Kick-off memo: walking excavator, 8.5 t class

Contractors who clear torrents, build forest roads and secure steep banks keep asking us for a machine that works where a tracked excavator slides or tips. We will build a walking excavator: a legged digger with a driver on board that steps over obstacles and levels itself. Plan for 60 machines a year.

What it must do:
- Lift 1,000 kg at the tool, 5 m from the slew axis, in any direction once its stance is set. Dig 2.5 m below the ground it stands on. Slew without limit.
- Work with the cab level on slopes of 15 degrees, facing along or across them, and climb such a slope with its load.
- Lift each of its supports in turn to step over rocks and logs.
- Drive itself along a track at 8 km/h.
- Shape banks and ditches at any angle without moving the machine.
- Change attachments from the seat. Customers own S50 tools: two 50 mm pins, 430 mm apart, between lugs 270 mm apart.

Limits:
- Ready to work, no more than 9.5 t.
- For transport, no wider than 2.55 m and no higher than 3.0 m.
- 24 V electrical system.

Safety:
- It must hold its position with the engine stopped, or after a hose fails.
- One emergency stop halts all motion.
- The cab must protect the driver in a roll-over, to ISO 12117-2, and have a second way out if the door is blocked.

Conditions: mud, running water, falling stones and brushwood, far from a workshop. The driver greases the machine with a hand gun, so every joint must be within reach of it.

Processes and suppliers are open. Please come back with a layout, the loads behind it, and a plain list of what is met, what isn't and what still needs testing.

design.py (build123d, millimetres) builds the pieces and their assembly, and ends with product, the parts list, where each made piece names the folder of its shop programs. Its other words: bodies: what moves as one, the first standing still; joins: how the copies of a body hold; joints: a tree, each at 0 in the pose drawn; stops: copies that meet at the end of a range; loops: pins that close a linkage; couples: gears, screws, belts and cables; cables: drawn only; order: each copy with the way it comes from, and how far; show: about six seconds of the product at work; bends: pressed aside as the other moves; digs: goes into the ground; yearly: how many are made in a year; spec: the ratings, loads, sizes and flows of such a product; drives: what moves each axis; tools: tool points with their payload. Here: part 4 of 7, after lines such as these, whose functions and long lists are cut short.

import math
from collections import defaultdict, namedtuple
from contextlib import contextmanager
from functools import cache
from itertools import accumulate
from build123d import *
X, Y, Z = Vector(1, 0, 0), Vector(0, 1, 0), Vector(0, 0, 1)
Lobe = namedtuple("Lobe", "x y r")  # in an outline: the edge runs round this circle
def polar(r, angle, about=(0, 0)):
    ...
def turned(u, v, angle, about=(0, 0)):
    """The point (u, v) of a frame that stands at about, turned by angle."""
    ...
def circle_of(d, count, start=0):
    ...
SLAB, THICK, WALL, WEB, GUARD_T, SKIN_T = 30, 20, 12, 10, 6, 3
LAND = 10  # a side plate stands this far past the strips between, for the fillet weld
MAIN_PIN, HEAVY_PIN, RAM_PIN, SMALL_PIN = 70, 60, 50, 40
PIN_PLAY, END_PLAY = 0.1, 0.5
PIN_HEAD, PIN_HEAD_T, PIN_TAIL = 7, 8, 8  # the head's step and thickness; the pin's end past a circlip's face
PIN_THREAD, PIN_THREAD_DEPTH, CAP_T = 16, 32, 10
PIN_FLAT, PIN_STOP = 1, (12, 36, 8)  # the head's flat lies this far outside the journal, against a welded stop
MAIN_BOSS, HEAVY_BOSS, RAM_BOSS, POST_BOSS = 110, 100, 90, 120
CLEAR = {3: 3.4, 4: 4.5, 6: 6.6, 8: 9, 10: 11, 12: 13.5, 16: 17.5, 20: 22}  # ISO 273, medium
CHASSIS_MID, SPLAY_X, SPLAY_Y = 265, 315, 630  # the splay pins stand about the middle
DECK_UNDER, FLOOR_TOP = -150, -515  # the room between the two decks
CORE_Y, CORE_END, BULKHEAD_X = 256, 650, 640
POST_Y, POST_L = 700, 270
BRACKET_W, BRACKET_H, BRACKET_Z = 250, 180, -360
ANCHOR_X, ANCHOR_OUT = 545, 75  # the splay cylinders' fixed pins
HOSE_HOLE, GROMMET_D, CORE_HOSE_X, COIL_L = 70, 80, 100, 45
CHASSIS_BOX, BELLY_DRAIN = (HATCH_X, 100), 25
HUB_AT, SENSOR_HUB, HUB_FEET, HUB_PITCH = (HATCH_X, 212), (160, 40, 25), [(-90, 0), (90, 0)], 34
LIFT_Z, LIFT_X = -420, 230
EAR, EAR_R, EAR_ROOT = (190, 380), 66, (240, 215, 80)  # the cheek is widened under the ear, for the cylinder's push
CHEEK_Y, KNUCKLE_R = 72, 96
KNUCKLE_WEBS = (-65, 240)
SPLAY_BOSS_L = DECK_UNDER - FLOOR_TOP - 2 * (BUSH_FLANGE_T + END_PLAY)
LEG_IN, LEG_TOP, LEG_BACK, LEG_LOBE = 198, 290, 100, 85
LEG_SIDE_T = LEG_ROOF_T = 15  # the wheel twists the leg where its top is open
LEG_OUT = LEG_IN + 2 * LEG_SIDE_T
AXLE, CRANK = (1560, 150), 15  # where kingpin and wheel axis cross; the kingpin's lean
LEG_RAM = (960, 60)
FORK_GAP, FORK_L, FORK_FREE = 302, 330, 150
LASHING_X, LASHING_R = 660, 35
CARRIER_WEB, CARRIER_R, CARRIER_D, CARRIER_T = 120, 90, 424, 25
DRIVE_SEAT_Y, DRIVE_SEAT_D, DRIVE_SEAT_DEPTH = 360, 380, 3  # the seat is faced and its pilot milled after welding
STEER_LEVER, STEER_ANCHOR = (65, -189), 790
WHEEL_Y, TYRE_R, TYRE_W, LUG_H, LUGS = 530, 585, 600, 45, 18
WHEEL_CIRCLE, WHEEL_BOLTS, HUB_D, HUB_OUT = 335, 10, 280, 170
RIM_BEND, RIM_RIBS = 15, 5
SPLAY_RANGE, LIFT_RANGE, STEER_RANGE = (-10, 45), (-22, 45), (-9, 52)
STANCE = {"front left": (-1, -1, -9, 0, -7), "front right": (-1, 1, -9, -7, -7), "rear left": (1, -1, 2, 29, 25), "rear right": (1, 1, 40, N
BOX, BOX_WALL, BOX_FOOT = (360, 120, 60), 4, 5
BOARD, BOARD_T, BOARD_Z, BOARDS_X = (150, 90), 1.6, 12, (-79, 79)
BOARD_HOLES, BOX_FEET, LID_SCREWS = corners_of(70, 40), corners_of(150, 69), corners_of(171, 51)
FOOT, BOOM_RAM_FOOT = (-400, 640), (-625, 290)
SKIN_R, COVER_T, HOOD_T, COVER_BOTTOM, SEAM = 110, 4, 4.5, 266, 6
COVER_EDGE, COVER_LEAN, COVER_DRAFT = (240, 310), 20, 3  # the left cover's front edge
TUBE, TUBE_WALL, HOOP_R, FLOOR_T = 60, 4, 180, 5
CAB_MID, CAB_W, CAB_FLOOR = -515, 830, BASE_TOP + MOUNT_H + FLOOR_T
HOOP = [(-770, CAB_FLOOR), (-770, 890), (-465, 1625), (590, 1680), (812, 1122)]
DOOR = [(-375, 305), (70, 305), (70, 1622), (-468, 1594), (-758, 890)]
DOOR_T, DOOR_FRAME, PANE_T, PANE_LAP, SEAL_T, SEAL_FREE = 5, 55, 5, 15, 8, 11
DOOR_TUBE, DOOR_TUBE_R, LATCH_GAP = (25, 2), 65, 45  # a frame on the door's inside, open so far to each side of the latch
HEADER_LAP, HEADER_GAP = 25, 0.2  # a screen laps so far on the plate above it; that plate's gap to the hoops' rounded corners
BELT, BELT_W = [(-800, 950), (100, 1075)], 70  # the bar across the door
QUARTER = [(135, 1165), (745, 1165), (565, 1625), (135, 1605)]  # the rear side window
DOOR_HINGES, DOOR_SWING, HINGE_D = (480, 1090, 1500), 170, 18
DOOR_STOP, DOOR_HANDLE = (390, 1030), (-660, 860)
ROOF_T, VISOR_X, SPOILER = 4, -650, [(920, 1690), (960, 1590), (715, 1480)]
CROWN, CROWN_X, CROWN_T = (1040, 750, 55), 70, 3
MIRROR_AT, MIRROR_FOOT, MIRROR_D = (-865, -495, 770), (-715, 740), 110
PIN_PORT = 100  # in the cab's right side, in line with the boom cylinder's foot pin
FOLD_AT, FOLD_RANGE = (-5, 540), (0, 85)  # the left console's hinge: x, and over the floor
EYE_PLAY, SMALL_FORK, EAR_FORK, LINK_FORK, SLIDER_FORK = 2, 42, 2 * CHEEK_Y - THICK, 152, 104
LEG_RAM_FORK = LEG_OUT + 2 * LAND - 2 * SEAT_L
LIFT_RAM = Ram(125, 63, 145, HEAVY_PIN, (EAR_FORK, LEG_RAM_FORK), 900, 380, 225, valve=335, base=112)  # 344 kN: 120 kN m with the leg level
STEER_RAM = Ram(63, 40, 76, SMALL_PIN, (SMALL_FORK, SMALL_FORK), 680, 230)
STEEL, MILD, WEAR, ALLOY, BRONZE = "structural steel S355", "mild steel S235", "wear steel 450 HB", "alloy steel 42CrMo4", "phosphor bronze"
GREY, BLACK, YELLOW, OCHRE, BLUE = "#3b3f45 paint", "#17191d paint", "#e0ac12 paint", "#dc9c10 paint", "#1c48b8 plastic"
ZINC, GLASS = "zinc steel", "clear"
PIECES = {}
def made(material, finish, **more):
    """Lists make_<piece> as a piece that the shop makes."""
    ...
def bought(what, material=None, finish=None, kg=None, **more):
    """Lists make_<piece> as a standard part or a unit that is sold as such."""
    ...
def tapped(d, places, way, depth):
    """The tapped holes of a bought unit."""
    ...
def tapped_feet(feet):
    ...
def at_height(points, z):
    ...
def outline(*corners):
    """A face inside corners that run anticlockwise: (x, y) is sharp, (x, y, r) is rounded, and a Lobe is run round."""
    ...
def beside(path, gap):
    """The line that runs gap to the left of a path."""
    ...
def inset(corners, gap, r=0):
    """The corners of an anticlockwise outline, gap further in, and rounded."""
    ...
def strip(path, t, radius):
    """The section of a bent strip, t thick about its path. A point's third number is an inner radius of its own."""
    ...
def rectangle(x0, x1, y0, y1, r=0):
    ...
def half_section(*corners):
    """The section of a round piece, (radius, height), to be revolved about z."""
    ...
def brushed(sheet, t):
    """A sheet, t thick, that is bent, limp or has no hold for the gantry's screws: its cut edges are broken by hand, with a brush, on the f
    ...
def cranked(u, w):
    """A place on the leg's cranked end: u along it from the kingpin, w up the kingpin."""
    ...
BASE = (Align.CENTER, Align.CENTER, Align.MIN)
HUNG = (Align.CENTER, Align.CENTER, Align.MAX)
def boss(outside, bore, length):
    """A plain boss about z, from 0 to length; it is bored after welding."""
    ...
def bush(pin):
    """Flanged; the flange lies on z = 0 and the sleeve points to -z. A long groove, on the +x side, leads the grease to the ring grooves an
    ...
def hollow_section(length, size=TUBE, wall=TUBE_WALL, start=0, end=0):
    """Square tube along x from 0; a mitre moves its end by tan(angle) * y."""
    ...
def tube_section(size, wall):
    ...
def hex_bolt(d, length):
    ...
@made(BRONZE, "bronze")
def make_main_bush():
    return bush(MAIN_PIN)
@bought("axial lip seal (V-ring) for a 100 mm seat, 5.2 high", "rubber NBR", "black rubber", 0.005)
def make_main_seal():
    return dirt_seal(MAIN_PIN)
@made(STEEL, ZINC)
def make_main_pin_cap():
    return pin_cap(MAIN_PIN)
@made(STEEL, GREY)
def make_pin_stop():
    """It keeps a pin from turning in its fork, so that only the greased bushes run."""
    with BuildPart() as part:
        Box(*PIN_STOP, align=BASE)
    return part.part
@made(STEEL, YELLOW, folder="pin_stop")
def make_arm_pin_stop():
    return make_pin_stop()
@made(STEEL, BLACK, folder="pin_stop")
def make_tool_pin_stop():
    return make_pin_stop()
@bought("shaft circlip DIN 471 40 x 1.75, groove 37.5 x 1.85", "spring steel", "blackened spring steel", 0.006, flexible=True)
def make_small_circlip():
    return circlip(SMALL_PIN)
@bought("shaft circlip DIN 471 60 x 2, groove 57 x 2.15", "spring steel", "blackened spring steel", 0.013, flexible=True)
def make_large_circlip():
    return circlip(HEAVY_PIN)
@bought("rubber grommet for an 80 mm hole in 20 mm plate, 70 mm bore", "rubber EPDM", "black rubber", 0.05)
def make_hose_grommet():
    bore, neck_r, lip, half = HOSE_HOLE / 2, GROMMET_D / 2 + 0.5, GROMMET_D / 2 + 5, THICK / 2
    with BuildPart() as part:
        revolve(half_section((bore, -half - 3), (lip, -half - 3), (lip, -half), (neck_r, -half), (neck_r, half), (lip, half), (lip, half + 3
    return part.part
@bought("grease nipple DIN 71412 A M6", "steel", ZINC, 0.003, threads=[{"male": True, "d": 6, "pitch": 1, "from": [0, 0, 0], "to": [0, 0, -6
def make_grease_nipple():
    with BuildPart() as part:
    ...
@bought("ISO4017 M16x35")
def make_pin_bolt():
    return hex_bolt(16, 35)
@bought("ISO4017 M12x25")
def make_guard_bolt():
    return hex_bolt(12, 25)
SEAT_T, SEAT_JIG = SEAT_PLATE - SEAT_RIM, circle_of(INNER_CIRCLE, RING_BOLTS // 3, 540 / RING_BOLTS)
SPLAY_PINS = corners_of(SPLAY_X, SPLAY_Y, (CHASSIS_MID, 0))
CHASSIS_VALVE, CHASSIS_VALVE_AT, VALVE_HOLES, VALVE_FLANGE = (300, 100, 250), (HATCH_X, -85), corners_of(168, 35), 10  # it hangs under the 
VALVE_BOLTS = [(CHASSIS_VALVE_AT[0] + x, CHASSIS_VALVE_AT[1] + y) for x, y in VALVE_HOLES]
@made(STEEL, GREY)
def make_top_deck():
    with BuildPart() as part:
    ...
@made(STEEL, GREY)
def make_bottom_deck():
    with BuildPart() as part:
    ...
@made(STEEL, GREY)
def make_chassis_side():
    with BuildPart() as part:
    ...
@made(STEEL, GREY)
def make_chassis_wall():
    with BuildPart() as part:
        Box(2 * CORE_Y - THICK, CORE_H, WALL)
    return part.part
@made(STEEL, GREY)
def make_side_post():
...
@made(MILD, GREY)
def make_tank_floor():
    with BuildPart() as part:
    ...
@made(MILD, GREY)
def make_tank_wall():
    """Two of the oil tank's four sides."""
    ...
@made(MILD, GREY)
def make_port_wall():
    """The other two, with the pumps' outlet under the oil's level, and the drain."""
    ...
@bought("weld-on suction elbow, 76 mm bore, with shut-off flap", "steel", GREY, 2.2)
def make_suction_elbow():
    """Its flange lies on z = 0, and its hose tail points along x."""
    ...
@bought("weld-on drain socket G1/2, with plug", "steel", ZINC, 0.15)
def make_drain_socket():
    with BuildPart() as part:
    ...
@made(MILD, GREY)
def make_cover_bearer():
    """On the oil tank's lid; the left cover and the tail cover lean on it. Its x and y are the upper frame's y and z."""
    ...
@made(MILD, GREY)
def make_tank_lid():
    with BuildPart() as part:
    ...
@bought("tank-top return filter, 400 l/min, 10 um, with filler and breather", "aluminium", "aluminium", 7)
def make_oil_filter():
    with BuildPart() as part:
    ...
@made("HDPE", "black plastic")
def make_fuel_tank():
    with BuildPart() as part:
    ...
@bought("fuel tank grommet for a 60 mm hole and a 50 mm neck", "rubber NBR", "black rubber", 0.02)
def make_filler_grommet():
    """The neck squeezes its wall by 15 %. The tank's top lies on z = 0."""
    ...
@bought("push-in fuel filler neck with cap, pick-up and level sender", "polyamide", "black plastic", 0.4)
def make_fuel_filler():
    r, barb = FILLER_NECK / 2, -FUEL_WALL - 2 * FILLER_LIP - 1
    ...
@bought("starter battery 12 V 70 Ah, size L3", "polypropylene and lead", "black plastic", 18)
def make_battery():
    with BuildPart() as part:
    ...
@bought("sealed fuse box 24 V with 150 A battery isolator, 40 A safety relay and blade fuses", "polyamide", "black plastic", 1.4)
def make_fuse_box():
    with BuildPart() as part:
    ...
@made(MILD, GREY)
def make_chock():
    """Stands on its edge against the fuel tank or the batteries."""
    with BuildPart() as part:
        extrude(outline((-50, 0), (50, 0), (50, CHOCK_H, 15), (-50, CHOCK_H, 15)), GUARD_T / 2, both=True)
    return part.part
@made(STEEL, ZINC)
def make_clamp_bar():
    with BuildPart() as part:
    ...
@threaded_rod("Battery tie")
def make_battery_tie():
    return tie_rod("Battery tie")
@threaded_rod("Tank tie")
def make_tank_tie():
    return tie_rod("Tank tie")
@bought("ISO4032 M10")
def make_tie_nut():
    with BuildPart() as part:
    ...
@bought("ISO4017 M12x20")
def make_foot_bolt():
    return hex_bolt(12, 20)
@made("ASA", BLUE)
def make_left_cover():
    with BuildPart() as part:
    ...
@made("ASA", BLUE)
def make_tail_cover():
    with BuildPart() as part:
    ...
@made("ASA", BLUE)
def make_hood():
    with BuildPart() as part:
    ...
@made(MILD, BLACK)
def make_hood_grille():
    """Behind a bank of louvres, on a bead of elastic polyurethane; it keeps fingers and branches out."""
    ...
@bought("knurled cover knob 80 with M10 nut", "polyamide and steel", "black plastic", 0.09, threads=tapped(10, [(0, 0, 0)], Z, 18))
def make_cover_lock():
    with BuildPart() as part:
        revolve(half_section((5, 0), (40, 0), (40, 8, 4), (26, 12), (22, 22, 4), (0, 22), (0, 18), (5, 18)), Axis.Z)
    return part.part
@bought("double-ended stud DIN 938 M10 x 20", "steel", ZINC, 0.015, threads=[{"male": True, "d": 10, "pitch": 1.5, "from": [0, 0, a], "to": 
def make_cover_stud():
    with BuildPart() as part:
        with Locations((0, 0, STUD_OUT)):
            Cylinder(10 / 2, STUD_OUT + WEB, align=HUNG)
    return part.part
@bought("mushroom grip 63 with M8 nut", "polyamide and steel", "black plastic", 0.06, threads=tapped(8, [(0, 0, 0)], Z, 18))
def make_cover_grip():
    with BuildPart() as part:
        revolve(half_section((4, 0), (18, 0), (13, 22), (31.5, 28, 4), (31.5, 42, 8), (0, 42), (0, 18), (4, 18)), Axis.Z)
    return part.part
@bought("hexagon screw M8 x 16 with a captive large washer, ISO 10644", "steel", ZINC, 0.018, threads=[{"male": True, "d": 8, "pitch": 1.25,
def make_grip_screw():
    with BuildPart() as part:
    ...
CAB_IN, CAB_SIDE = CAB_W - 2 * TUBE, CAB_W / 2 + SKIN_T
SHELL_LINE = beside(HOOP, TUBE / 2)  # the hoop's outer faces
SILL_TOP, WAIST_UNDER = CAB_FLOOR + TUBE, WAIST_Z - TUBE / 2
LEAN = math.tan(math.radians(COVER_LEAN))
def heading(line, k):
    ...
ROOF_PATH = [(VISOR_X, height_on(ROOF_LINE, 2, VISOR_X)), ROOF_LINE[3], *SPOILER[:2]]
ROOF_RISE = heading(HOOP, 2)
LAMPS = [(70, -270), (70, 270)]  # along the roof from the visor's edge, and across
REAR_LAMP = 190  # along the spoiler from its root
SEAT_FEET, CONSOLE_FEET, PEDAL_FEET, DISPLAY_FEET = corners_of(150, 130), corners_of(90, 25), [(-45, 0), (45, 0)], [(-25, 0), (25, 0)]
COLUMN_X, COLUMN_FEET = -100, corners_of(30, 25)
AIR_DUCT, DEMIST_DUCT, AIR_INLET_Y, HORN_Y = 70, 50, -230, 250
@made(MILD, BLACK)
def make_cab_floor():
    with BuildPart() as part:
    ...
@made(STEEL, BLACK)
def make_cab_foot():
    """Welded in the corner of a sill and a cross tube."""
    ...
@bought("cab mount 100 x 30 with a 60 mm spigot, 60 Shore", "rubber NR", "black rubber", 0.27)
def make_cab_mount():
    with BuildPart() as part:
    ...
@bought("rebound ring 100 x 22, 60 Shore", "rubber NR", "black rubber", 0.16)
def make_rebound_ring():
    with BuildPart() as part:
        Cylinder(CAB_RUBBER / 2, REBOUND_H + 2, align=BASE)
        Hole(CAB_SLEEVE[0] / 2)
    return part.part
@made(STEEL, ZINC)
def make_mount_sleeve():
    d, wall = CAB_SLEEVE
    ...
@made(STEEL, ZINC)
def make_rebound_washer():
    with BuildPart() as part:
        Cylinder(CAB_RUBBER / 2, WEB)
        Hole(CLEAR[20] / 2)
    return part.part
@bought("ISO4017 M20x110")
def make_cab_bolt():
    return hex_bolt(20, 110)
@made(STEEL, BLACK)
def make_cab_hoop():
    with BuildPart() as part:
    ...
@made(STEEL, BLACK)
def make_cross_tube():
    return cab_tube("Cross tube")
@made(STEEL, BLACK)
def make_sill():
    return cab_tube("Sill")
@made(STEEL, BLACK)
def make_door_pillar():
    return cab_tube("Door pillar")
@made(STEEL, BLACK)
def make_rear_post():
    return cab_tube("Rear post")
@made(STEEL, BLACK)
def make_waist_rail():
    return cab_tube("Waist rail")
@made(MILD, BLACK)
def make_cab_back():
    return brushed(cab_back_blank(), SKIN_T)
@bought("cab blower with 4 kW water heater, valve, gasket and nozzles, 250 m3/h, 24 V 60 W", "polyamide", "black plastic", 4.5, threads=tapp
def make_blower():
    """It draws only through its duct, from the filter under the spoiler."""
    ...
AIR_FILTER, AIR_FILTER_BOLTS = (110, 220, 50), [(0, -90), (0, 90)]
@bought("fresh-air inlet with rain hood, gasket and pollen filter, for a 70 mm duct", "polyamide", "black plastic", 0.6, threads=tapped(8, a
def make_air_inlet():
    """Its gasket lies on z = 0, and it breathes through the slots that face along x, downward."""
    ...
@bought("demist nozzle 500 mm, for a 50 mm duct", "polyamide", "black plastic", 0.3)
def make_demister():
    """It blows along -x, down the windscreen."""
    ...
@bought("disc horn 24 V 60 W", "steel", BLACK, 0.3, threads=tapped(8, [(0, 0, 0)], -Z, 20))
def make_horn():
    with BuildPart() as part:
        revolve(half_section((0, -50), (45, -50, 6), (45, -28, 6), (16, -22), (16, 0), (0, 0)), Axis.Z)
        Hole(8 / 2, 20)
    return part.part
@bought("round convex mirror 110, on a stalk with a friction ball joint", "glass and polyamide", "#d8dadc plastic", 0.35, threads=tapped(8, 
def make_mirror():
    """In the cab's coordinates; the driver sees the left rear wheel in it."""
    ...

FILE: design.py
@bought("escape hammer in its holder", "steel and polyamide", "#c8201c plastic", 0.25, threads=tapped(8, [(0, 0, 0)], Z, 20))
def make_escape_hammer():
    """The right pane, broken with it, is the second way out."""
    with BuildPart() as part:
        extrude(rectangle(-20, 20, -25, 25, 6), 28)
        with Locations(Plane((0, 0, 36), z_dir=Y)):
            Cylinder(11, 170)
        with Locations(along_x(0, 75, 36)):
            Cylinder(13, 70)
        with Locations(*tapped_feet([(0, 0)])):
            Hole(8 / 2, 20)
    return part.part


CAB_PAINT = "#2c3038 paint"


@cache
def cab_side_blank(port=None):
    rim, bottom, shelf = beside(ROOF_PATH, ROOF_T / 2), CAB_FLOOR - FLOOR_T, WAIST_UNDER - SKIN_T
    seam = [(COVER_EDGE[0] - SEAM + (z - COVER_EDGE[1]) * LEAN, z) for z in (bottom, shelf)]
    front = beside(HOOP, TUBE / 2 + PANE_T)
    with BuildPart() as part:
        extrude(outline((front[0][0], bottom, 20), *seam, (front[4][0] + 8, shelf), (*SPOILER[2], 15), (*rim[3], 20), (*rim[2], 12), rim[1], rim[0], (VISOR_X + 3, rim[0][1] - 12), (-520, 1590, 40), (*front[1], 200)), SKIN_T / 2, both=True)
        extrude([outline(*inset(DOOR, 25, 30)), outline(*inset(QUARTER, 0, 45))], SKIN_T, both=True, mode=Mode.SUBTRACT)
        if port:
            with Locations(BOOM_RAM_FOOT):
                Hole(port / 2)
    return part.part


@made(MILD, CAB_PAINT)
def make_cab_side():
    with BuildPart() as part:
        add(brushed(cab_side_blank(), SKIN_T))
        with Locations(DOOR_STOP):
            Hole(6 / 2)
        with Locations(MIRROR_FOOT):
            Hole(CLEAR[8] / 2)
    return part.part


@made(MILD, CAB_PAINT)
def make_right_cab_side():
    return brushed(cab_side_blank(PIN_PORT), SKIN_T)


def sheet_grommet(hole, bore=0, lip=4):
    """For the cab's sheet, about that sheet's middle."""
    seat, half, r, barb = hole / 2 + 0.3, SKIN_T / 2, max(bore / 2 - 0.1, 0), 0.8 if bore else 2
    with BuildPart() as part:
        revolve(half_section((r, -half - 2), (seat, -half - 2), (seat + barb, -half), (seat, -half), (seat, half), (seat + lip, half), (seat + lip, half + 2), (r, half + 2)), Axis.Z)
    return part.part


@bought("blind grommet for a 100 mm hole in 3 mm sheet", "rubber EPDM", "black rubber", 0.06)
def make_port_plug():
    return sheet_grommet(PIN_PORT)


LAMP_HOLE, LAMP_HOLE_AT = 15, 45  # from a header's top


@bought("cable grommet for a 15 mm hole in 3 mm sheet, 7 mm bore", "rubber EPDM", "black rubber", 0.002)
def make_lamp_grommet():
    return sheet_grommet(LAMP_HOLE, 7)


def header_frame(k):
    """At the top corner of the hoops' k-th straight, on their outer faces: x points down that straight, and z out of the cab."""
    corner, down = (2, heading(HOOP, k) + 180) if k == 1 else (3, heading(HOOP, k))
    x, z = SHELL_LINE[corner]
    return Plane((x, 0, z), x_dir=X.rotate(Axis.Y, -down), z_dir=Z.rotate(Axis.Y, -heading(HOOP, k)))


def hoop_curve(k):
    """How far from that corner the hoops leave their straight."""
    return (HOOP_R + TUBE / 2) * math.tan(math.radians(abs(heading(HOOP, k) - ROOF_RISE) / 2))


def header(k):
    """It fills the corner where the hoops curve away from a flat screen: between them, flush with their faces, and with an ear over each, out to the cab's sides."""
    r, corner = HOOP_R + TUBE / 2, 2 * TUBE_WALL
    ear, low = hoop_curve(k) - math.sqrt(r ** 2 - (r - SKIN_T) ** 2), hoop_curve(k) + HEADER_LAP
    half = CAB_IN / 2 + corner - math.sqrt(corner ** 2 - (corner - SKIN_T) ** 2) - HEADER_GAP
    with BuildPart() as part:
        extrude(outline((0, -CAB_W / 2), (ear, -CAB_W / 2), (ear, -half), (low, -half), (low, half), (ear, half), (ear, CAB_W / 2), (0, CAB_W / 2)), SKIN_T, dir=-Z)
        with Locations((LAMP_HOLE_AT, header_frame(k).y_dir.Y * LAMPS[1][1])):
            Hole(LAMP_HOLE / 2)
    return part.part


@made(MILD, CAB_PAINT)
def make_front_header():
    return header(1)


AIR_INLET_AT = (85, AIR_INLET_Y)


@made(MILD, CAB_PAINT)
def make_rear_header():
    with BuildPart() as part:
        add(header(3))
        with Locations(AIR_INLET_AT):
            Hole(AIR_DUCT / 2)
            with Locations(*AIR_FILTER_BOLTS):
                Hole(CLEAR[8] / 2)
    return part.part


def on_roof(k, along, across):
    """A plane on the roof's top, on its k-th flat."""
    rise = heading(ROOF_PATH, k)
    x, z = turned(along, ROOF_T / 2, rise, ROOF_PATH[k])
    return Plane((x, across, z), x_dir=X.rotate(Axis.Y, -rise), z_dir=Z.rotate(Axis.Y, -rise))


LAMP_SEATS = [*[on_roof(0, *at) for at in LAMPS], on_roof(1, REAR_LAMP, 0)]
WIPER_SEAT, HORN_SEAT = on_roof(0, 85, 130), on_roof(1, REAR_LAMP, HORN_Y)


@cache
def roof_blank():
    with BuildPart() as part:
        extrude(Plane.XZ * strip(ROOF_PATH, ROOF_T, 2 * ROOF_T), CAB_W / 2, both=True)
        with Locations(*LAMP_SEATS, WIPER_SEAT, HORN_SEAT):
            Hole(CLEAR[8] / 2, 2 * ROOF_T)
    return part.part


@made(MILD, CAB_PAINT)
def make_roof():
    return brushed(roof_blank(), ROOF_T)


@made(STEEL, CAB_PAINT)
def make_roof_lug():
    """The cab is craned by four of these."""
    with BuildPart() as part:
        extrude(outline((-40, 0), (40, 0), Lobe(0, 14, 18)), WEB / 2, both=True)
        with Locations((0, 15)):
            Hole(7)
    return part.part


@bought("side reflector 50, self-adhesive", "acrylic", "#d8dadc plastic", 0.02)
def make_side_reflector():
    with BuildPart() as part:
        Cylinder(25, 7, align=BASE)
        fillet(part.edges().sort_by(Axis.Z)[-1], 4)
    return part.part


WIPER_BOX, WIPER_ARM, WIPER_BLADE = (70, 110, 60), (230, 170), 450
WIPER_FOOT = WIPER_SEAT.offset(-ROOF_T)


@bought("wiper with washer jet, arm and 450 mm blade, 24 V 30 W", "steel and polyamide", "black plastic", 1.6, threads=tapped(8, [WIPER_FOOT.origin], -WIPER_FOOT.z_dir, 20))
def make_wiper():
    """In the cab's coordinates: it hangs under the visor, and parks by the right hoop."""
    rise = heading(HOOP, 1)
    down, out = (-X).rotate(Axis.Y, -rise), Z.rotate(Axis.Y, -rise)
    pane_face = Plane(Vector(SHELL_LINE[1][0], 0, SHELL_LINE[1][1]) + out * PANE_T, x_dir=down, z_dir=out)
    u, v, w = pane_face.to_local_coords(WIPER_FOOT.offset(-45).origin)
    tip = (u + WIPER_ARM[0] + WIPER_BLADE / 2, v - WIPER_ARM[1])
    with BuildPart() as part:
        with Locations(WIPER_FOOT):
            Box(*WIPER_BOX, align=HUNG)
            Hole(8 / 2, 20)
        with Locations(pane_face * Pos(u, v, 14)):
            Cylinder(9, w - 14, align=BASE)
        extrude(pane_face.offset(14) * outline(Lobe(u, v, 12), Lobe(*tip, 6)), 6)
        with Locations(pane_face * Pos(*tip, 0.2)):
            Box(WIPER_BLADE, 8, 15, align=BASE)
    return part.part


def crown_form(t=0):
    """The roof crown's tool, or with t, the face that lies t outside it."""
    (length, width, height), more = CROWN, t * math.tan(math.radians(45 / 2))
    with BuildPart() as part:
        with Locations((0, 0, t)):
            Box(length + 40, width + 40, 20, align=HUNG)
        with BuildSketch(Plane.XY.offset(t)):
            RectangleRounded(length + 2 * more, width + 2 * more, 110 + more)
        extrude(amount=height, taper=45)
        fillet(part.edges().group_by(Axis.Z)[-1], 40 + t)
    return part.part


@made("ASA", "#353a44 plastic")
def make_roof_crown():
    with BuildPart() as part:
        add(crown_form(CROWN_T))
        add(crown_form(), mode=Mode.SUBTRACT)
    return part.part


RAIL, RAIL_D, RAIL_WALL, RAIL_R = [(0, 0), (0, 85), (640, 85), (640, 0)], 20, 2, 40


@made(MILD, BLACK)
def make_grab_rail():
    with BuildPart() as part:
        with BuildLine() as path:
            FilletPolyline(*RAIL, radius=RAIL_R)
        with BuildSketch(Plane.XZ):
            Circle(RAIL_D / 2)
            Circle(RAIL_D / 2 - RAIL_WALL, mode=Mode.SUBTRACT)
        sweep(path=path.line)
    return part.part


def door_windows(lap=0):
    """The lower and the upper opening of the door, or with lap, their panes."""
    with BuildSketch() as sketch:
        add(outline(*inset(DOOR, DOOR_FRAME - lap, 25 + lap)))
        add(strip(BELT, BELT_W - 2 * lap, 0), mode=Mode.SUBTRACT)
        with Locations(DOOR_HANDLE):
            Circle(62 - lap, mode=Mode.SUBTRACT)
    return sketch.faces().sort_by(Axis.Y)


LATCH_WAY = heading([DOOR[-1], DOOR[0]], 0) - 90  # the latch's bolt points at the door's slanted edge
LOCK_SLOT, LOCK_SCREWS = (64, 32), [(-30, -27), (-30, 27)]
HINGE_X, HINGE_OUT, HINGE_L = DOOR[1][0] + 12, SEAL_T + DOOR_T + 3, 60  # the hinges' axis stands HINGE_OUT off the cab's side
HINGE_PAST, AJAR, BALL_D, BALL_OUT = HINGE_OUT - SEAL_T - DOOR_T, math.radians(180 - DOOR_SWING), 20, 25
BALL_AT = (HINGE_X - (DOOR_STOP[0] - HINGE_X - (BALL_OUT - HINGE_PAST) * math.sin(AJAR)) / math.cos(AJAR), DOOR_STOP[1])  # with the door open, it meets the stop


@made(MILD, BLACK)
def make_door():
    with BuildPart() as part:
        extrude(outline(*inset(DOOR, 0, 20)), DOOR_T / 2, both=True)
        extrude(door_windows(), DOOR_T, both=True, mode=Mode.SUBTRACT)
        with BuildSketch(), Locations(Pos(DOOR_HANDLE) * Rot(0, 0, LATCH_WAY)):
            RectangleRounded(LOCK_SLOT[0] + 0.6, LOCK_SLOT[1] + 0.6, 8)
            with Locations(*LOCK_SCREWS):
                Circle(6 / 2)
        extrude(amount=DOOR_T, both=True, mode=Mode.SUBTRACT)
        with Locations(BALL_AT):
            Hole(6 / 2)
    return part.part


def door_frame_path():
    """The tube's middle, clockwise from one side of the latch round the door to the other."""
    corners = [Vector(*p[:2]) for p in inset(DOOR, DOOR_FRAME - DOOR_TUBE[0] / 2)]
    down = (corners[0] - corners[-1]).normalized()
    at_latch = corners[0] + down * down.dot(Vector(*DOOR_HANDLE) - corners[0])
    return [tuple(p)[:2] for p in (corners[-1] + (corners[-2] - corners[-1]).normalized() * LATCH_GAP, *corners[-2::-1], at_latch + down * LATCH_GAP)]


@made(MILD, BLACK)
def make_door_frame():
    start, onward = (Vector(*p) for p in door_frame_path()[:2])
    with BuildPart() as part:
        with BuildLine() as path:
            FilletPolyline(*door_frame_path(), radius=DOOR_TUBE_R)
        sweep(Plane(start, x_dir=Z, z_dir=onward - start) * tube_section(*DOOR_TUBE), path.line)
    return part.part


def belt_tube():
    """Along the belt's middle, between the frame's inner faces: its start, its length, and its two mitres."""
    inner = inset(DOOR, DOOR_FRAME)
    belt = Axis(BELT[0], Vector(*BELT[1]) - Vector(*BELT[0]))
    start, end = (belt.intersect(Axis(inner[k][:2], Vector(*inner[k + 1][:2]) - Vector(*inner[k][:2]))) for k in (3, 1))
    return start, (end - start).length, heading(BELT, 0) - heading(DOOR, 3) - 90, heading(BELT, 0)


@made(MILD, BLACK)
def make_belt_tube():
    _, length, start, end = belt_tube()
    return hollow_section(length, *DOOR_TUBE, start, end)


@bought("self-adhesive hollow door seal 16 x 11, wall 2", "rubber EPDM", "black rubber", 0.3)
def make_door_seal():
    with BuildPart() as part:
        for wall, mode in ((0, Mode.ADD), (2, Mode.SUBTRACT)):
            extrude(outline(*inset(DOOR, 4 + wall, 20 - wall)) - outline(*inset(DOOR, 20 - wall, 15 - wall)), SEAL_FREE / 2 - wall, both=True, mode=mode)
    return part.part


def pane(face):
    # Bonded on a 4 mm bead of elastic polyurethane, as the roof's crown is; the bead isn't drawn
    with BuildPart() as part:
        extrude(face, PANE_T / 2, both=True)
    return part.part


def glass(kg):
    return bought(f"toughened safety glass {PANE_T} mm, tinted, cut to outline, {kg} kg", "glass", GLASS, kg)


SCREEN_W, SCREEN_GAP = CAB_IN + TUBE, 4


def screen(k, start=SCREEN_GAP, end=SCREEN_GAP):
    """The pane on the hoops' k-th straight; it stops so far short of the corners."""
    return pane(rectangle(start, math.dist(SHELL_LINE[k], SHELL_LINE[k + 1]) - end, -SCREEN_W / 2, SCREEN_W / 2, 10))


@glass(7)
def make_foot_screen():
    return screen(0)


@glass(6.5)
def make_windscreen():
    return screen(1, end=hoop_curve(1))


@bought("glazing seal, T section 24 x 8, cut to length", "rubber EPDM", "black rubber", 0.1)
def make_screen_seal():
    """It closes the gap between the foot screen and the windscreen."""
    ends = [(polar(SCREEN_GAP * s, heading(HOOP, k), SHELL_LINE[1]), heading(HOOP, k), s) for k, s in ((0, -1), (1, 1))]
    low, high = ([turned(s * u, v, rise, at) for u, v in ((0, 0), (0, PANE_T), (7, PANE_T), (7, PANE_T + 2))] for at, rise, s in ends)
    with BuildPart() as part:
        extrude(outline(*high, beside(HOOP, TUBE / 2 + PANE_T + 3)[1], *reversed(low)), CAB_IN / 2, both=True)
    return part.part


@glass(4.5)
def make_rear_screen():
    return screen(3, start=hoop_curve(3))


@glass(5)
def make_lower_door_pane():
    return pane(door_windows(PANE_LAP)[0])


@glass(4.5)
def make_upper_door_pane():
    return pane(door_windows(PANE_LAP)[1])


@glass(11)
def make_right_pane():
    return pane(outline(*inset(DOOR, 25 - PANE_LAP, 30 + PANE_LAP)))


@glass(3.4)
def make_quarter_pane():
    return pane(outline(*inset(QUARTER, -PANE_LAP, 45 + PANE_LAP)))


HINGE = "weld-on hinge 18 x 120, with captive pin"


@bought(HINGE, "steel", BLACK, 0.2)
def make_hinge_foot():
    with BuildPart() as part:
        Cylinder(HINGE_D / 2, HINGE_L, align=HUNG)
        extrude(outline((0, 0), (7, 0), (12, HINGE_OUT - 6), (28, HINGE_OUT - 6), (28, HINGE_OUT), (0, HINGE_OUT)), HINGE_L, dir=-Z)
        Cylinder(5, HINGE_L + 1, align=BASE)
        with Locations((0, 0, HINGE_L + 0.5)):
            Cylinder(HINGE_D / 2, 4, align=BASE)
    return part.part


@bought(HINGE, "steel", BLACK, 0.15)
def make_hinge_leaf():
    with BuildPart() as part:
        with BuildSketch(Plane.XY.offset(0.1)):
            Circle(HINGE_D / 2)
            add(rectangle(-36, 0, HINGE_PAST - 6, HINGE_PAST))
        extrude(amount=HINGE_L)
        Hole(5.05)
    return part.part


STOP_L = HINGE_OUT + (HINGE_X - BALL_AT[0]) * math.sin(AJAR) - (BALL_OUT - HINGE_PAST) * math.cos(AJAR)  # to the ball's middle


@bought("rubber door holder for a 20 mm ball, 150 N, with M6 stud", "rubber EPDM", "black rubber", 0.09, threads=[{"male": True, "d": 6, "pitch": 1, "from": [0, 0, 0], "to": [0, 0, -8]}])
def make_door_stop():
    """The open door's ball snaps into it; a pull on the door frees it."""
    with BuildPart() as part:
        revolve(half_section((0, -8), (3, -8), (3, 0), (24, 0), (24, 8), (19, 12), (19, STOP_L + 9), (11, STOP_L + 9), (9, STOP_L + 6), (9, STOP_L), (0, STOP_L)), Axis.Z)
        with Locations((0, 0, STOP_L)):
            Sphere(BALL_D / 2 + 0.02, mode=Mode.SUBTRACT)
    return part.part


@bought("ball stud 20 with M6 thread", "steel", ZINC, 0.05, threads=[{"male": True, "d": 6, "pitch": 1, "from": [0, 0, 0], "to": [0, 0, -DOOR_T]}])
def make_door_ball():
    with BuildPart() as part:
        revolve(half_section((0, -DOOR_T), (3, -DOOR_T), (3, 0), (5.5, 0), (5.5, BALL_OUT), (0, BALL_OUT)), Axis.Z)
        with BuildSketch():
            RegularPolygon(17 / 2, 6, major_radius=False)
        extrude(amount=6)
        with Locations((0, 0, BALL_OUT)):
            Sphere(BALL_D / 2)
    return part.part


# The latch lies with the door's outer face on z = 0, and its bolt along x.
LATCH = "slam latch with sprung bolt, slide grip outside and pull handle inside"
LATCH_DEPTH, LATCH_FOOT = DOOR_T + SEAL_T + SKIN_T + 0.1, 7  # to the bolt, behind the cab's side
BOLT, BOLT_TIP, BOLT_STROKE, LATCH_STEM = (20, 20), 53, 16, 16
LATCH_BACK = LATCH_DEPTH + BOLT[1] + 4


@bought(LATCH, "zinc", "black plastic", 0.3)
def make_latch_case():
    with BuildPart() as part:
        extrude(Pos(0, 0, -DOOR_T) * rectangle(-45, 33, -36, 36, 8), LATCH_FOOT, dir=-Z)
        with Locations(*LOCK_SCREWS):
            Hole(CLEAR[6] / 2)
        extrude(Pos(0, 0, -DOOR_T) * rectangle(-45, 33, -15, 15, 4), LATCH_BACK - DOOR_T, dir=-Z)
        with BuildSketch(Plane.XY.offset(-DOOR_T)):
            RectangleRounded(*LOCK_SLOT, 8)
        extrude(amount=DOOR_T + 3)
        extrude(Plane.XZ * rectangle(-21 - BOLT_STROKE, BOLT_TIP, -LATCH_DEPTH - BOLT[1] - 0.05, 0.05 - LATCH_DEPTH), BOLT[0] / 2 + 0.05, both=True, mode=Mode.SUBTRACT)
        extrude(rectangle(-LATCH_STEM / 2 - BOLT_STROKE, LATCH_STEM / 2, -LATCH_STEM / 2 - 0.1, LATCH_STEM / 2 + 0.1), LATCH_BACK, both=True, mode=Mode.SUBTRACT)
    return part.part


@bought(LATCH, "zinc", "black plastic", 0.25)
def make_door_handle():
    """Bolt and grips in one. The cab's side pushes the ramp back as the door shuts."""
    near, far = -LATCH_DEPTH, -LATCH_DEPTH - BOLT[1]
    with BuildPart() as part:
        extrude(Plane.XZ * outline((-20, far), (BOLT_TIP - 14, far), (BOLT_TIP, near - 1), (BOLT_TIP, near), (-20, near)), BOLT[0] / 2, both=True)
        with Locations((0, 0, 10)):
            Box(LATCH_STEM, LATCH_STEM, LATCH_BACK + 50, align=HUNG)
        extrude(Plane.XZ * outline((-12, 3.3), (12, 3.3), (12, 24), (26, 26, 3), (26, 34, 3), (-12, 34, 8)), 14, both=True)
        with Locations(Plane((0, 0, -LATCH_BACK - 40), z_dir=Y)):
            Cylinder(11, 110)
    return part.part


@bought("ISO4017 M6x12")
def make_latch_bolt():
    return hex_bolt(6, 12)


@bought("air-suspended seat with belt, seat switch and heater unit", "steel with upholstery", "#26282c plastic", 42, threads=tapped(8, at_height(SEAT_FEET, 0), Z, 20))
def make_seat():
    with BuildPart() as part:
        Box(350, 320, 340, align=BASE)
        extrude(Plane.XZ * outline((-280, 330, 30), (230, 330, 40), (440, 960, 30), (340, 990, 40), (150, 450, 40), (-290, 470, 45)), 225, both=True)
        extrude(Plane.XZ * outline((360, 950), (420, 935), (480, 1170, 25), (385, 1190, 35)), 120, both=True)
        with Locations(*tapped_feet(SEAT_FEET)):
            Hole(8 / 2, 20)
    return part.part


@bought("armrest console with CAN joystick and lockout switch, 24 V", "steel and polyamide", "#26282c plastic", 9, threads=tapped(8, at_height(CONSOLE_FEET, 0), Z, 20))
def make_console():
    with BuildPart() as part:
        extrude(Plane.XZ * outline((-115, 0), (115, 0), (115, 470), (240, 520, 20), (240, 680, 20), (-60, 680, 20), (-90, 580), (-270, 560, 20), (-250, 480, 20), (-115, 450)), 50, both=True)
        with Locations((-185, 0, 560)):
            Cone(38, 13, 60, align=BASE)
            with Locations((0, 0, 55)):
                Cylinder(21, 120, align=BASE)
        with Locations(*tapped_feet(CONSOLE_FEET)):
            Hole(8 / 2, 20)
    return part.part


FOLDING = "fold-up armrest console with gas spring, CAN joystick and lockout switch, 24 V"
FOLD_X = FOLD_AT[0] - COLUMN_X


@bought(FOLDING, "steel", BLACK, 5, threads=tapped(8, at_height(COLUMN_FEET, 0), Z, 20))
def make_console_column():
    """It stands back from the doorway."""
    x, z = FOLD_X, FOLD_AT[1]
    with BuildPart() as part:
        extrude(Plane.XZ * outline((-45, 0), (45, 0), (45, 30), (x + 25, 140, 20), Lobe(x, z, 25), (x - 25, 170, 40), (-45, 35)), 35, both=True)
        with Locations(Plane((x, 0, z), z_dir=Y)):
            Cylinder(10, 100)
        with Locations(*tapped_feet(COLUMN_FEET)):
            Hole(8 / 2, 20)
    return part.part


@bought(FOLDING, "steel and polyamide", "#26282c plastic", 6)
def make_folding_console():
    """About its hinge; raised, it frees the doorway and locks the hydraulics."""
    with BuildPart() as part:
        extrude(Plane.XZ * outline((-435, -60, 20), (-300, -60), (-60, -30), Lobe(0, 0, 30), (40, 60), (40, 140, 20), (-245, 140, 20), (-275, 40), (-455, 20, 20)), 50, both=True)
        extrude(Plane.XZ * outline((-70, -70), (70, -70), (70, 26), (-26, 26), (-70, -20)), 35.2, both=True, mode=Mode.SUBTRACT)
        with Locations(Plane.XZ):
            Hole(10.05)
        with Locations((-370, 0, 20)):
            Cone(38, 13, 60, align=BASE)
            with Locations((0, 0, 55)):
                Cylinder(21, 120, align=BASE)
    return part.part


@bought("rocker pedal with CAN output, 24 V", "aluminium", "black plastic", 1.5, threads=tapped(8, at_height(PEDAL_FEET, 0), Z, 20))
def make_pedal():
    with BuildPart() as part:
        extrude(Plane.XZ * outline((-65, 0), (65, 0), (65, 35), (110, 30), (112, 42), (-110, 120), (-115, 108), (-50, 75), (-65, 35)), 42, both=True)
        with Locations(*tapped_feet(PEDAL_FEET)):
            Hole(8 / 2, 20)
    return part.part


DISPLAY_Z, STOP_BUTTON = 800, (25, 0, 700)


@bought("colour display 7 inch with CAN and key switch, on a column, 24 V 10 W", "aluminium", "black plastic", 4, threads=tapped(8, at_height(DISPLAY_FEET, 0), Z, 20) + tapped(22, [STOP_BUTTON], -X, 42))
def make_display():
    with BuildPart() as part:
        Box(80, 50, 25, align=BASE)
        Box(2 * STOP_BUTTON[0], 44, DISPLAY_Z, align=BASE)
        with Locations(Location((0, -30, DISPLAY_Z + 50), (0, -15, 0))):
            Box(45, 150, 130)
        with Locations(along_x(*STOP_BUTTON)):
            Hole(22 / 2, 42)
        with Locations(*tapped_feet(DISPLAY_FEET)):
            Hole(8 / 2, 20)
    return part.part


@bought("emergency stop button 22 mm, two break contacts, 24 V 10 A", "polyamide", "#c8201c plastic", 0.08, threads=[{"male": True, "d": 22, "pitch": 1, "from": [0, 0, 0], "to": [0, 0, -38]}])
def make_stop_button():
    with BuildPart() as part:
        revolve(half_section((0, -38), (22 / 2, -38), (22 / 2, 0), (15, 0), (15, 14), (20, 16), (20, 30, 8), (0, 30)), Axis.Z)
    return part.part


@bought("LED work light 24 V 30 W", "aluminium", "#d8dadc plastic", 0.8, threads=tapped(8, [(0, 0, 0)], -Z, 20))
def make_work_light():
    with BuildPart() as part:
        extrude(Plane.XZ * outline((-40, 0), (-32, -80, 8), (15, -65, 15), (30, 0)), 55, both=True)
        Hole(8 / 2, 20)
    return part.part


# ---------------------------------------------------------------- links, and how their copies are listed

PLACES, BODIES = defaultdict(list), {}
JOINS, JOINTS, LOOPS, STOPS, BENDS, COUPLES, DRIVES, CABLES, ORDER = [], [], [], [], [], [], [], [], []
BENCHES, STEP_OF = [ORDER], {}
RETAINERS = {"Main pin cap": MAIN_PIN, "Heavy pin cap": HEAVY_PIN, "Large circlip": HEAVY_PIN, "Ram pin cap": RAM_PIN, "Small circlip": SMALL_PIN}


@contextmanager
def bench(name):
    """What is put inside is built aside, as a group."""
    BENCHES.append([])
    yield "@" + name
    ORDER.append({"group": name, "steps": BENCHES.pop()})

class Link:
    """A rigid body in its frame. With hand -1 it is laid out mirrored in y, from the same pieces."""

    def __init__(self, name, frame, hand=1):
        self.name, self.frame, self.hand = name, frame, hand
        BODIES.setdefault(name, [])

    def point(self, at):
        at = Vector(at)
        return (self.frame * Pos(at.X, self.hand * at.Y, at.Z)).position

    def way(self, along):
        return self.point(along) - self.frame.position

    def copy(self, piece, at, x, z):
        PLACES[piece].append(Location(Plane(self.point(at), x_dir=x, z_dir=z)))
        BODIES[self.name].append(f"{piece}-{len(PLACES[piece])}")
        return BODIES[self.name][-1]

    def put(self, copies, way=None, travel=400, path=None):
        """A step of the order: the copies come from that way, or along a path from their place outward."""
        step = {"put": [copies] if isinstance(copies, str) else list(copies)}
        if path:
            step["path"] = [list(self.way(move)) for move in path]
        elif way is not None:
            step.update({"from": list(self.way(way).normalized()), "travel": travel})
        BENCHES[-1].append(step)
        STEP_OF.update((copy, (BENCHES[-1], step)) for copy in step["put"])
        return copies

    def fitted(self, copy, way, travel, path, joins):
        for kind, others in joins.items():
            JOINS.extend([copy, other, kind] for other in ([others] if isinstance(others, str) else others))
        return self.put(copy, way, travel, path)

    def plate(self, piece, at=(0, 0, 0), x=X, y=Y, way=None, travel=400, path=None, **joins):
        """A plate or strip, by where its own x and y point. Joins are given as weld=[copies] and the like."""
        return self.fitted(self.copy(piece, at, self.way(x), self.way(x).cross(self.way(y))), way, travel, path, joins)

    def stand(self, piece, at=(0, 0, 0), z=Z, x=None):
        x = x if x is not None else Y if abs(Vector(z).normalized().X) > 0.99 else Y.cross(z) if abs(Vector(z).normalized().Y) < 0.99 else X
        return self.copy(piece, at, self.way(x), self.way(z))

    def part(self, piece, at=(0, 0, 0), z=Z, x=None, way=None, travel=400, path=None, **joins):
        """A round or upright piece, by where its own z points."""
        return self.fitted(self.stand(piece, at, z, x), way, travel, path, joins)

    def bolts(self, piece, places, head, travel=60, onward=()):
        """Screws whose heads face the way head."""
        return self.put([self.stand(piece, at, head) for at in places], head, travel, onward and [head * travel, *onward])

    def sealed_bush(self, piece, boss, at, side, groove):
        """A bush, with its long groove toward the way groove, and the dirt seal round its flange."""
        bush = self.part(piece, at, side, groove, side, MAIN_PIN + 10, press=boss)
        self.part(piece.replace("bush", "seal"), at, side, way=side, travel=20, press=bush)

    def bushes(self, piece, boss, at, axis, length, nipple, groove=None):
        """Two bushes, and the grease nipple at that offset from the boss's middle."""
        for side in (axis, -axis):
            self.sealed_bush(piece, boss, Vector(at) + side * length / 2, side, groove)
        self.bolts("Grease nipple", [Vector(at) + nipple], nipple.normalized(), 30)

    def pin_stop(self, seat, at, head, flat, d):
        """Welded to the seat under a pin's head, at the bench where that seat is fitted."""
        host = min((k for k in range(len(PLACES[seat])) if f"{seat}-{k + 1}" in BODIES[self.name]),
                   key=lambda k: (PLACES[seat][k].position - self.point(at)).length)
        host, piece = f"{seat}-{host + 1}", {GREY: "Pin stop", YELLOW: "Arm pin stop"}.get(PIECES[seat]["finish"], "Tool pin stop")
        self.part(piece, at + flat * (d / 2 + PIN_FLAT + END_PLAY + PIN_STOP[0] / 2), head, flat, way=head, travel=20, weld=host)
        steps, step = STEP_OF[host]
        steps.insert(steps.index(step) + 1, BENCHES[-1].pop())

    def pin(self, piece, at, head, seat, flat, cap=None, clip=None, onward=None):
        """A pin about its fork's middle, with its stop, and its cap and bolt or its circlip.
        seat: the piece under its head; flat: the way to its stop; onward: the moves by which it leaves a narrow room."""
        at, grip = Vector(at), GRIPS[piece]
        tail = at - head * grip / 2
        self.pin_stop(seat, at + head * grip / 2, head, flat, RETAINERS[cap or clip])
        pin = self.part(piece, at + head * grip / 2, head, flat, path=[head * (grip + PIN_TAIL + 2), *(onward or [])])
        if cap:
            self.part(cap, tail - head * CAP_T / 2, head, way=-head, travel=20)
            self.bolts("Pin bolt", [tail - head * CAP_T], -head, 40)
        else:
            self.part(clip, tail - head * (END_PLAY + 0.05), -head, path=[-head * (PIN_TAIL + 1), *(onward or [])], snap=pin)
        return pin


def hinge(name, on, moves, axis, span=None, now=0, at=(0, 0, 0), **more):
    """A hinge at a place of the moving link; span and now count about the axis, and are mirrored with the link."""
    JOINTS.append({"name": name, "type": "hinge", "on": on.name, "moves": moves.name, "at": list(moves.point(at)), "axis": list(moves.way(axis) * moves.hand),
                   **({"range": [span[0] - now, span[1] - now]} if span else {}), **more})
    return name


def slide(name, on, moves, at, way, stroke, **more):
    JOINTS.append({"name": name, "type": "slide", "on": on.name, "moves": moves.name, "at": list(moves.point(at)), "axis": list(moves.way(way)), "range": [0, stroke], **more})


def drive(joint, by, rated, peak, speed):
    # A cylinder's figures are for its push on a long lever; it pulls with about two thirds (the dipper's, whose push is limited, with a fifth more than that push), and its lever shortens toward the ends
    # "brake" is a disc brake on wheels and slew, a holding valve on cylinders and tilt, and the self-locking worm on the rotator
    DRIVES.append({"joint": joint, "by": list(by), "rated": rated, "peak": peak, "speed": speed, "brake": True})


def cylinder(name, piece, ram, on, fixed, moves, moving, axis, twist=0):
    """A cylinder between two pins: two links of its own, and the loop that it closes. axis: the fixed pin's, on the first link; the valve faces along rod x axis; twist turns the rod's eye."""
    start, end, across = on.point(fixed), moves.point(moving), on.way(axis) * on.hand
    along, out = (end - start).normalized(), (end - start).length - ram.closed
    frame = Location(Plane(start, x_dir=along, z_dir=along.cross(across)))
    barrel, rod = Link(f"{name} barrel", frame), Link(f"{name} rod", frame * Pos(out, 0, 0) * Rot(twist, 0, 0))
    pair = [barrel.stand(f"{piece} barrel"), rod.stand(f"{piece} rod")]
    hinge(f"{name} cylinder pin", on, barrel, Y)  # no range: it swings only as its loop leads it
    JOINTS.append({"name": f"{name} stroke", "type": "slide", "on": barrel.name, "moves": rod.name, "at": list(end), "axis": list(along), "range": [-out, ram.stroke - out]})
    STOPS.extend({"joint": f"{name} stroke", "at": stop, "between": pair} for stop in JOINTS[-1]["range"])
    LOOPS.append({"between": [rod.name, moves.name], "at": list(end), "axis": list(rod.way(Y))})
    return barrel, pair


def hose(d, *stations, finish="black rubber"):
    """A hose or cable through (link, point) stations."""
    points = [link.point(at) for link, at in stations]
    runs = [(b - a).normalized() for a, b in zip(points, points[1:])]
    ways = [(a + b).normalized() for a, b in zip(runs[:1] + runs, runs + runs[-1:])]
    CABLES.append({"d": d, "finish": finish, "through": [[link.name, list(p), list(w)] for (link, _), p, w in zip(stations, points, ways)]})




def leg_frames(base, end, side, splay, lift, steer):
    """The frames of knuckle, leg, carrier and wheel."""
    hand = end * side
    knuckle = base * Pos(CHASSIS_MID + end * SPLAY_X, side * SPLAY_Y, LIFT_Z) * Rot(0, 0, 90 - 90 * end + hand * splay)
    leg = knuckle * Pos(LIFT_X, 0, 0) * Rot(0, lift, 0)
    carrier = leg * Pos(AXLE[0], 0, AXLE[1]) * Rot(0, -CRANK, 0) * Rot(0, 0, -hand * steer)
    return knuckle, leg, carrier, carrier * Pos(0, hand * WHEEL_Y, 0)


def tread_corner(axle, up):
    """The corner of a lug that a leaning tyre stands on: from the tyre's middle, and where the tyre's own x then points."""
    down = (axle * axle.dot(up) - up).normalized()
    corners = [(down * math.hypot(v.X, v.Y) + axle * (v.Z * (-1) ** k), lug_angle(k) + math.degrees(math.atan2(v.Y, v.X))) for v in tyre_lug().vertices() for k in (0, 1)]
    corner, angle = min(corners, key=lambda c: c[0].dot(up))
    return corner, down.rotate(Axis((0, 0, 0), axle), -angle)


def footprint(pose, up):
    """The lowest point of a leg's tyre, in the chassis's frame."""
    wheel = leg_frames(Location(), *pose)[-1]
    return wheel.position + tread_corner((wheel * Pos(0, 1, 0)).position - wheel.position, up)[0]


def slope():
    """The chassis's frame over the plane that three tyres touch, and the lift that sets the fourth down on it."""
    *three, (end, side, splay, _, steer) = STANCE.values()
    up, lift = Z, 20
    for _ in range(6):
        a, b, c = (footprint(pose, up) for pose in three)
        up = (c - a).cross(b - a).normalized()
    for _ in range(12):
        lift += math.degrees((footprint((end, side, splay, lift, steer), up) - a).dot(up) / AXLE[0])
    return Location(Plane(up * a.dot(up), x_dir=X - up * up.X, z_dir=up)).inverse(), lift


CHASSIS_FRAME, FOURTH_LIFT = slope()

# ---------------------------------------------------------------- undercarriage, in the order of assembly
# The welds are MAG fillet welds, and bevel welds, dressed flat, where two faces lie flush.

chassis = Link("chassis", CHASSIS_FRAME)
ceiling = Link("chassis", CHASSIS_FRAME * Pos(0, 0, DECK_UNDER) * Rot(180, 0, 0))  # the top deck's underside, over the hatch
CORE_Z = (DECK_UNDER + FLOOR_TOP) / 2
SPLAY_LEVELS = {1: (KNUCKLE_WEBS[1], -1), -1: (KNUCKLE_WEBS[0], 1)}  # by a leg's hand: the web that is its lever, and the side on which the cylinder lies


def hung(at, below=0):
    """A place in the chassis's plan, on its ceiling."""
    return at[0], -at[1], below


def splay_eye(hand):
    web, side = SPLAY_LEVELS[hand]
    return web + side * (THICK + SMALL_FORK) / 2


def splay_anchor(end, side):
    return Vector(CHASSIS_MID - end * ANCHOR_X, side * (CORE_Y + THICK / 2 + ANCHOR_OUT), LIFT_Z + splay_eye(end * side))


def fit_controller(on, at):
    at = Vector(at)
    on.part("Controller box", at, way=Z, travel=450)
    on.bolts("Box screw", [at + Vector(x, y, BOX_FOOT) for x, y in BOX_FEET], Z, 120)
    for x in BOARDS_X:
        on.part("Driver board", at + Vector(x, 0, BOARD_Z), way=Z, travel=100)
        on.bolts("Board screw", [at + Vector(x + u, v, BOARD_Z + BOARD_T) for u, v in BOARD_HOLES], Z, 100)
    on.part("Controller lid", at + Z * BOX[2], way=Z, travel=20)
    on.bolts("Box screw", [at + Vector(x, y, BOX[2] + BOX_FOOT) for x, y in LID_SCREWS], Z)


def build_chassis():
    floor = chassis.plate("Bottom deck", (0, 0, FLOOR_TOP - SLAB / 2))
    sides = {s: chassis.plate("Chassis side", (CHASSIS_MID, s * CORE_Y, CORE_Z), X, Z, Z, weld=floor) for s in (-1, 1)}
    walls = [chassis.plate("Chassis wall", (x, 0, CORE_Z), Y, Z, Z, weld=[floor, *sides.values()]) for x in (CHASSIS_MID - CORE_END + 20, BULKHEAD_X, CHASSIS_MID + CORE_END - 20)]
    for end, side, *_ in STANCE.values():
        for k in (-1, 1):
            chassis.plate("Anchor lug", splay_anchor(end, side) + Z * k * (SMALL_FORK + THICK) / 2, X, Y * side, Y * side, weld=sides[side])
    posts = {s: chassis.plate("Side post", (CHASSIS_MID, s * POST_Y, CORE_Z), X, Z, Z, weld=floor) for s in (-1, 1)}
    deck = chassis.plate("Top deck", (0, 0, DECK_UNDER + SLAB / 2), way=Z, weld=[*sides.values(), walls[0], walls[2], *posts.values()])
    for x, y in SPLAY_PINS:
        chassis.part("Deck boss", (x, y, DECK_UNDER), Z, way=Z, weld=deck)
        chassis.part("Deck boss", (x, y, FLOOR_TOP), -Z, way=-Z, weld=floor)
    collar = chassis.plate("Ring collar", (0, 0, (DECK_UNDER + SLAB - SEAT_T) / 2), way=Z, weld=deck)
    chassis.plate("Ring seat", way=Z, weld=collar)
    for s in (-1, 1):
        chassis.part("Guard bracket", (CHASSIS_MID, s * (POST_Y + WALL / 2), BRACKET_Z), Z, X * s, Y * s, weld=posts[s])
    for end, side, *_ in STANCE.values():
        chassis.part("Hose grommet", (CHASSIS_MID + end * CORE_HOSE_X, side * CORE_Y, CORE_Z), Y, way=Y * side, travel=40, press=sides[side])
    ceiling.part("Chassis valve", hung(CHASSIS_VALVE_AT), way=Z, travel=450)
    ceiling.bolts("Guard bolt", [hung(at, VALVE_FLANGE) for at in VALVE_BOLTS], Z, 450)
    ceiling.part("Sensor hub", hung(HUB_AT), path=[Z * 100, Y * 100, Z * 400])
    ceiling.put([ceiling.stand("Box screw", hung((HUB_AT[0] + x, HUB_AT[1]), BOX_FOOT)) for x, _ in HUB_FEET], path=[Z * 100, Y * 100, Z * 400])
    fit_controller(ceiling, hung(CHASSIS_BOX))


def build_knuckle(knuckle):
    lever_z, side = SPLAY_LEVELS[knuckle.hand]
    middle = (0, 0, CORE_Z - LIFT_Z)
    tube = knuckle.part("Splay boss", middle, Z, -X)
    webs = [knuckle.plate("Lever web" if z == lever_z else "Knuckle web", (0, 0, z), way=Z * z, weld=tube) for z in KNUCKLE_WEBS]
    cheeks = {s: knuckle.plate("Knuckle cheek", (0, s * CHEEK_Y, 0), X, Z, Y * s, weld=webs) for s in (-1, 1)}
    knuckle.plate("Lever lug", (0, 0, lever_z + side * (THICK + SMALL_FORK)), way=-Y, weld=cheeks[-1])
    barrel = knuckle.part("Lift boss", (LIFT_X, 0, 0), Y, -Z, way=Y, weld=cheeks.values())
    for s in (-1, 1):
        knuckle.part("Ear boss", (EAR[0], s * EAR_FORK / 2, EAR[1]), Y * s, way=Y * s, weld=cheeks[s])
    knuckle.bushes("Main bush", tube, middle, Z, SPLAY_BOSS_L, -X * POST_BOSS / 2, Y)
    knuckle.bushes("Main bush", barrel, (LIFT_X, 0, 0), Y, LIFT_BOSS_L, -Z * MAIN_BOSS / 2, Z)
    knuckle.part("Hose grommet", (KNUCKLE_HOSE[0], -CHEEK_Y, KNUCKLE_HOSE[1]), Y, way=-Y, travel=40, press=cheeks[-1])


CRANK_U, CRANK_W = X.rotate(Axis.Y, -CRANK), Z.rotate(Axis.Y, -CRANK)


def on_crank(u, y, w):
    x, z = cranked(u, w)
    return Vector(x, y, z)


LEG_END_AT = on_crank(-FORK_FREE - LAND - THICK / 2, 0, 0)
STEER_PIN = on_crank(-STEER_ANCHOR, -LEG_OUT / 2 - ANCHOR_OUT, STEER_EYE)


def build_leg_beam(leg):
    inner = leg.plate("Leg side", (0, -(LEG_IN + LEG_SIDE_T) / 2, 0), X, Z)
    forks = [leg.plate("Leg fork", on_crank(0, 0, s * (FORK_GAP + SLAB) / 2), CRANK_U, Y, Y, weld=inner) for s in (-1, 1)]
    end = leg.plate("Leg end", LEG_END_AT, Y, CRANK_W, Y, weld=[inner, *forks])
    strips = [leg.plate(piece, (0, 0, 0), X, Z, Y, weld=[inner, fork]) for piece, fork in zip(("Leg floor", "Leg roof"), forks)]
    outer = leg.plate("Leg side", (0, (LEG_IN + LEG_SIDE_T) / 2, 0), X, Z, Y, weld=[*forks, end, *strips])
    for s, side in ((-1, inner), (1, outer)):
        leg.part("Leg boss", (0, s * LEG_IN / 2, 0), Y * s, way=Y * s, weld=side)
        leg.part("Leg ram boss", (LEG_RAM[0], s * LEG_RAM_FORK / 2, LEG_RAM[1]), Y * s, way=Y * s, weld=side)
    for k in (-1, 1):
        leg.plate("Anchor lug", STEER_PIN + CRANK_W * k * (SMALL_FORK + THICK) / 2, CRANK_U, -Y, -Y, weld=inner)
    leg.plate("Lashing eye", (LASHING_X, (LEG_IN + LEG_SIDE_T) / 2, LEG_TOP), X, Z, Z, weld=outer)
    leg.part("Hose grommet", LEG_END_AT, CRANK_U, way=CRANK_U, travel=60, press=end)


def build_carrier(carrier, wheel):
    tube = carrier.part("Kingpin boss")
    carrier.plate("Steering lug", (0, 0, CARRIER_WEB - THICK - SMALL_FORK), way=Z, weld=tube)
    webs = [carrier.plate(piece, (0, 0, s * CARRIER_WEB), way=Z * s, weld=tube) for piece, s in (("Steering web", 1), ("Carrier web", -1))]
    carrier.plate("Carrier gusset", (*GUSSET_AT, 0), X.rotate(Axis.Z, GUSSET_WAY), Z, X, weld=webs)
    carrier.part("Carrier flange", (0, DRIVE_SEAT_Y, 0), Y, way=Y, weld=webs)
    carrier.bushes("Main bush", tube, (0, 0, 0), Z, KING_BOSS_L, X * POST_BOSS / 2, X)
    unit = carrier.put([carrier.stand("Wheel motor", (0, WHEEL_Y, 0), Y), wheel.stand("Wheel hub", z=Y)], Y)
    for s in (-1, 1):
        carrier.bolts("Drive screw", [(x, CARRIER_BACK, z) for x, z in DRIVE_HOLES if (x + 1) * s > 0], -Y, 55, [X * s * 300])
    return unit


def build_wheel(wheel, end):
    inner = wheel.part("Rim half", z=-Y)
    outer = wheel.part("Rim half", z=Y, way=Y, weld=inner)
    for x, z in circle_of(2, RIM_RIBS, 180 / WHEEL_BOLTS):
        wheel.plate("Rim rib", (0, 0, 0), (x, 0, z), Y, Y, weld=outer)
    for s, half in ((-1, inner), (1, outer)):
        at, stem = (Vector(v.X, s * v.Z, 0) for v in (VALVE_SEAT.origin, VALVE_SEAT.z_dir))
        wheel.part("Tyre valve", at, stem, Z, -stem, 60, press=half)
    axle = wheel.way(Y) * wheel.hand * end  # the lugs point the same way on all four
    wheel.fitted(wheel.copy("Tyre", (0, 0, 0), tread_corner(axle, Z)[1], axle), Y, TYRE_W + 20, None, {"press": [inner, outer]})  # levered over the flange, and seated by its air


def build_leg(name, end, side, splay, lift, steer):
    lift = FOURTH_LIFT if lift is None else lift
    frames = leg_frames(CHASSIS_FRAME, end, side, splay, lift, steer)
    knuckle, leg, carrier, wheel = (Link(f"{name} {what}", frame, end * side) for what, frame in zip(("knuckle", "leg", "carrier", "wheel"), frames))
    ear, foot = (EAR[0], 0, EAR[1]), (LEG_RAM[0], 0, LEG_RAM[1])
    hinge(f"{name} splay", chassis, knuckle, Z, SPLAY_RANGE, splay)
    hinge(f"{name} lift", knuckle, leg, Y, LIFT_RANGE, lift)
    hinge(f"{name} steer", leg, carrier, -Z, STEER_RANGE, steer)
    hinge(f"{name} wheel", carrier, wheel, Y * end * wheel.hand)
    with bench(f"{name} knuckle") as knuckle_group:
        build_knuckle(knuckle)
    with bench(f"{name} carrier") as carrier_group:
        drive(f"{name} wheel", build_carrier(carrier, wheel), 5500, 9000, 270)
    with bench(f"{name} leg") as leg_group:
        build_leg_beam(leg)
        lifter, pair = cylinder(f"{name} lift", "Lift", LIFT_RAM, knuckle, ear, leg, foot, -Y)
        leg.put(pair, -X, 1300)
        leg.pin("Leg ram pin", foot, Y, "Leg ram boss", X, clip="Large circlip")
        knuckle.put(knuckle_group, -X)
        leg.pin("Lift pin", (0, 0, 0), Y, "Leg boss", X, cap="Main pin cap")
        knuckle.pin("Ear pin", ear, Y, "Ear boss", -X, clip="Large circlip")
        drive(f"{name} lift", pair, 75000, 80000, 8)
        leg.put(carrier_group, CRANK_U)
        leg.pin("Kingpin", on_crank(0, 0, 0), CRANK_W, "Leg fork", -CRANK_U, cap="Main pin cap")
        steerer, pair = cylinder(f"{name} steer", "Steering", STEER_RAM, leg, STEER_PIN, carrier, (*STEER_LEVER, STEER_EYE), CRANK_W)
        leg.put(pair, -Y)
        leg.pin("Lever pin", STEER_PIN, CRANK_W, "Anchor lug", Y, clip="Small circlip")
        carrier.pin("Lever pin", (*STEER_LEVER, STEER_EYE), Z, "Steering web", Y, clip="Small circlip")
        drive(f"{name} steer", pair, 16000, 17000, 15)
    with bench(f"{name} wheel") as wheel_group:
        build_wheel(wheel, end)
    return namedtuple("Leg", "name end side knuckle leg carrier wheel lifter steerer group wheel_group")(name, end, side, knuckle, leg, carrier, wheel, lifter, steerer, leg_group, wheel_group)
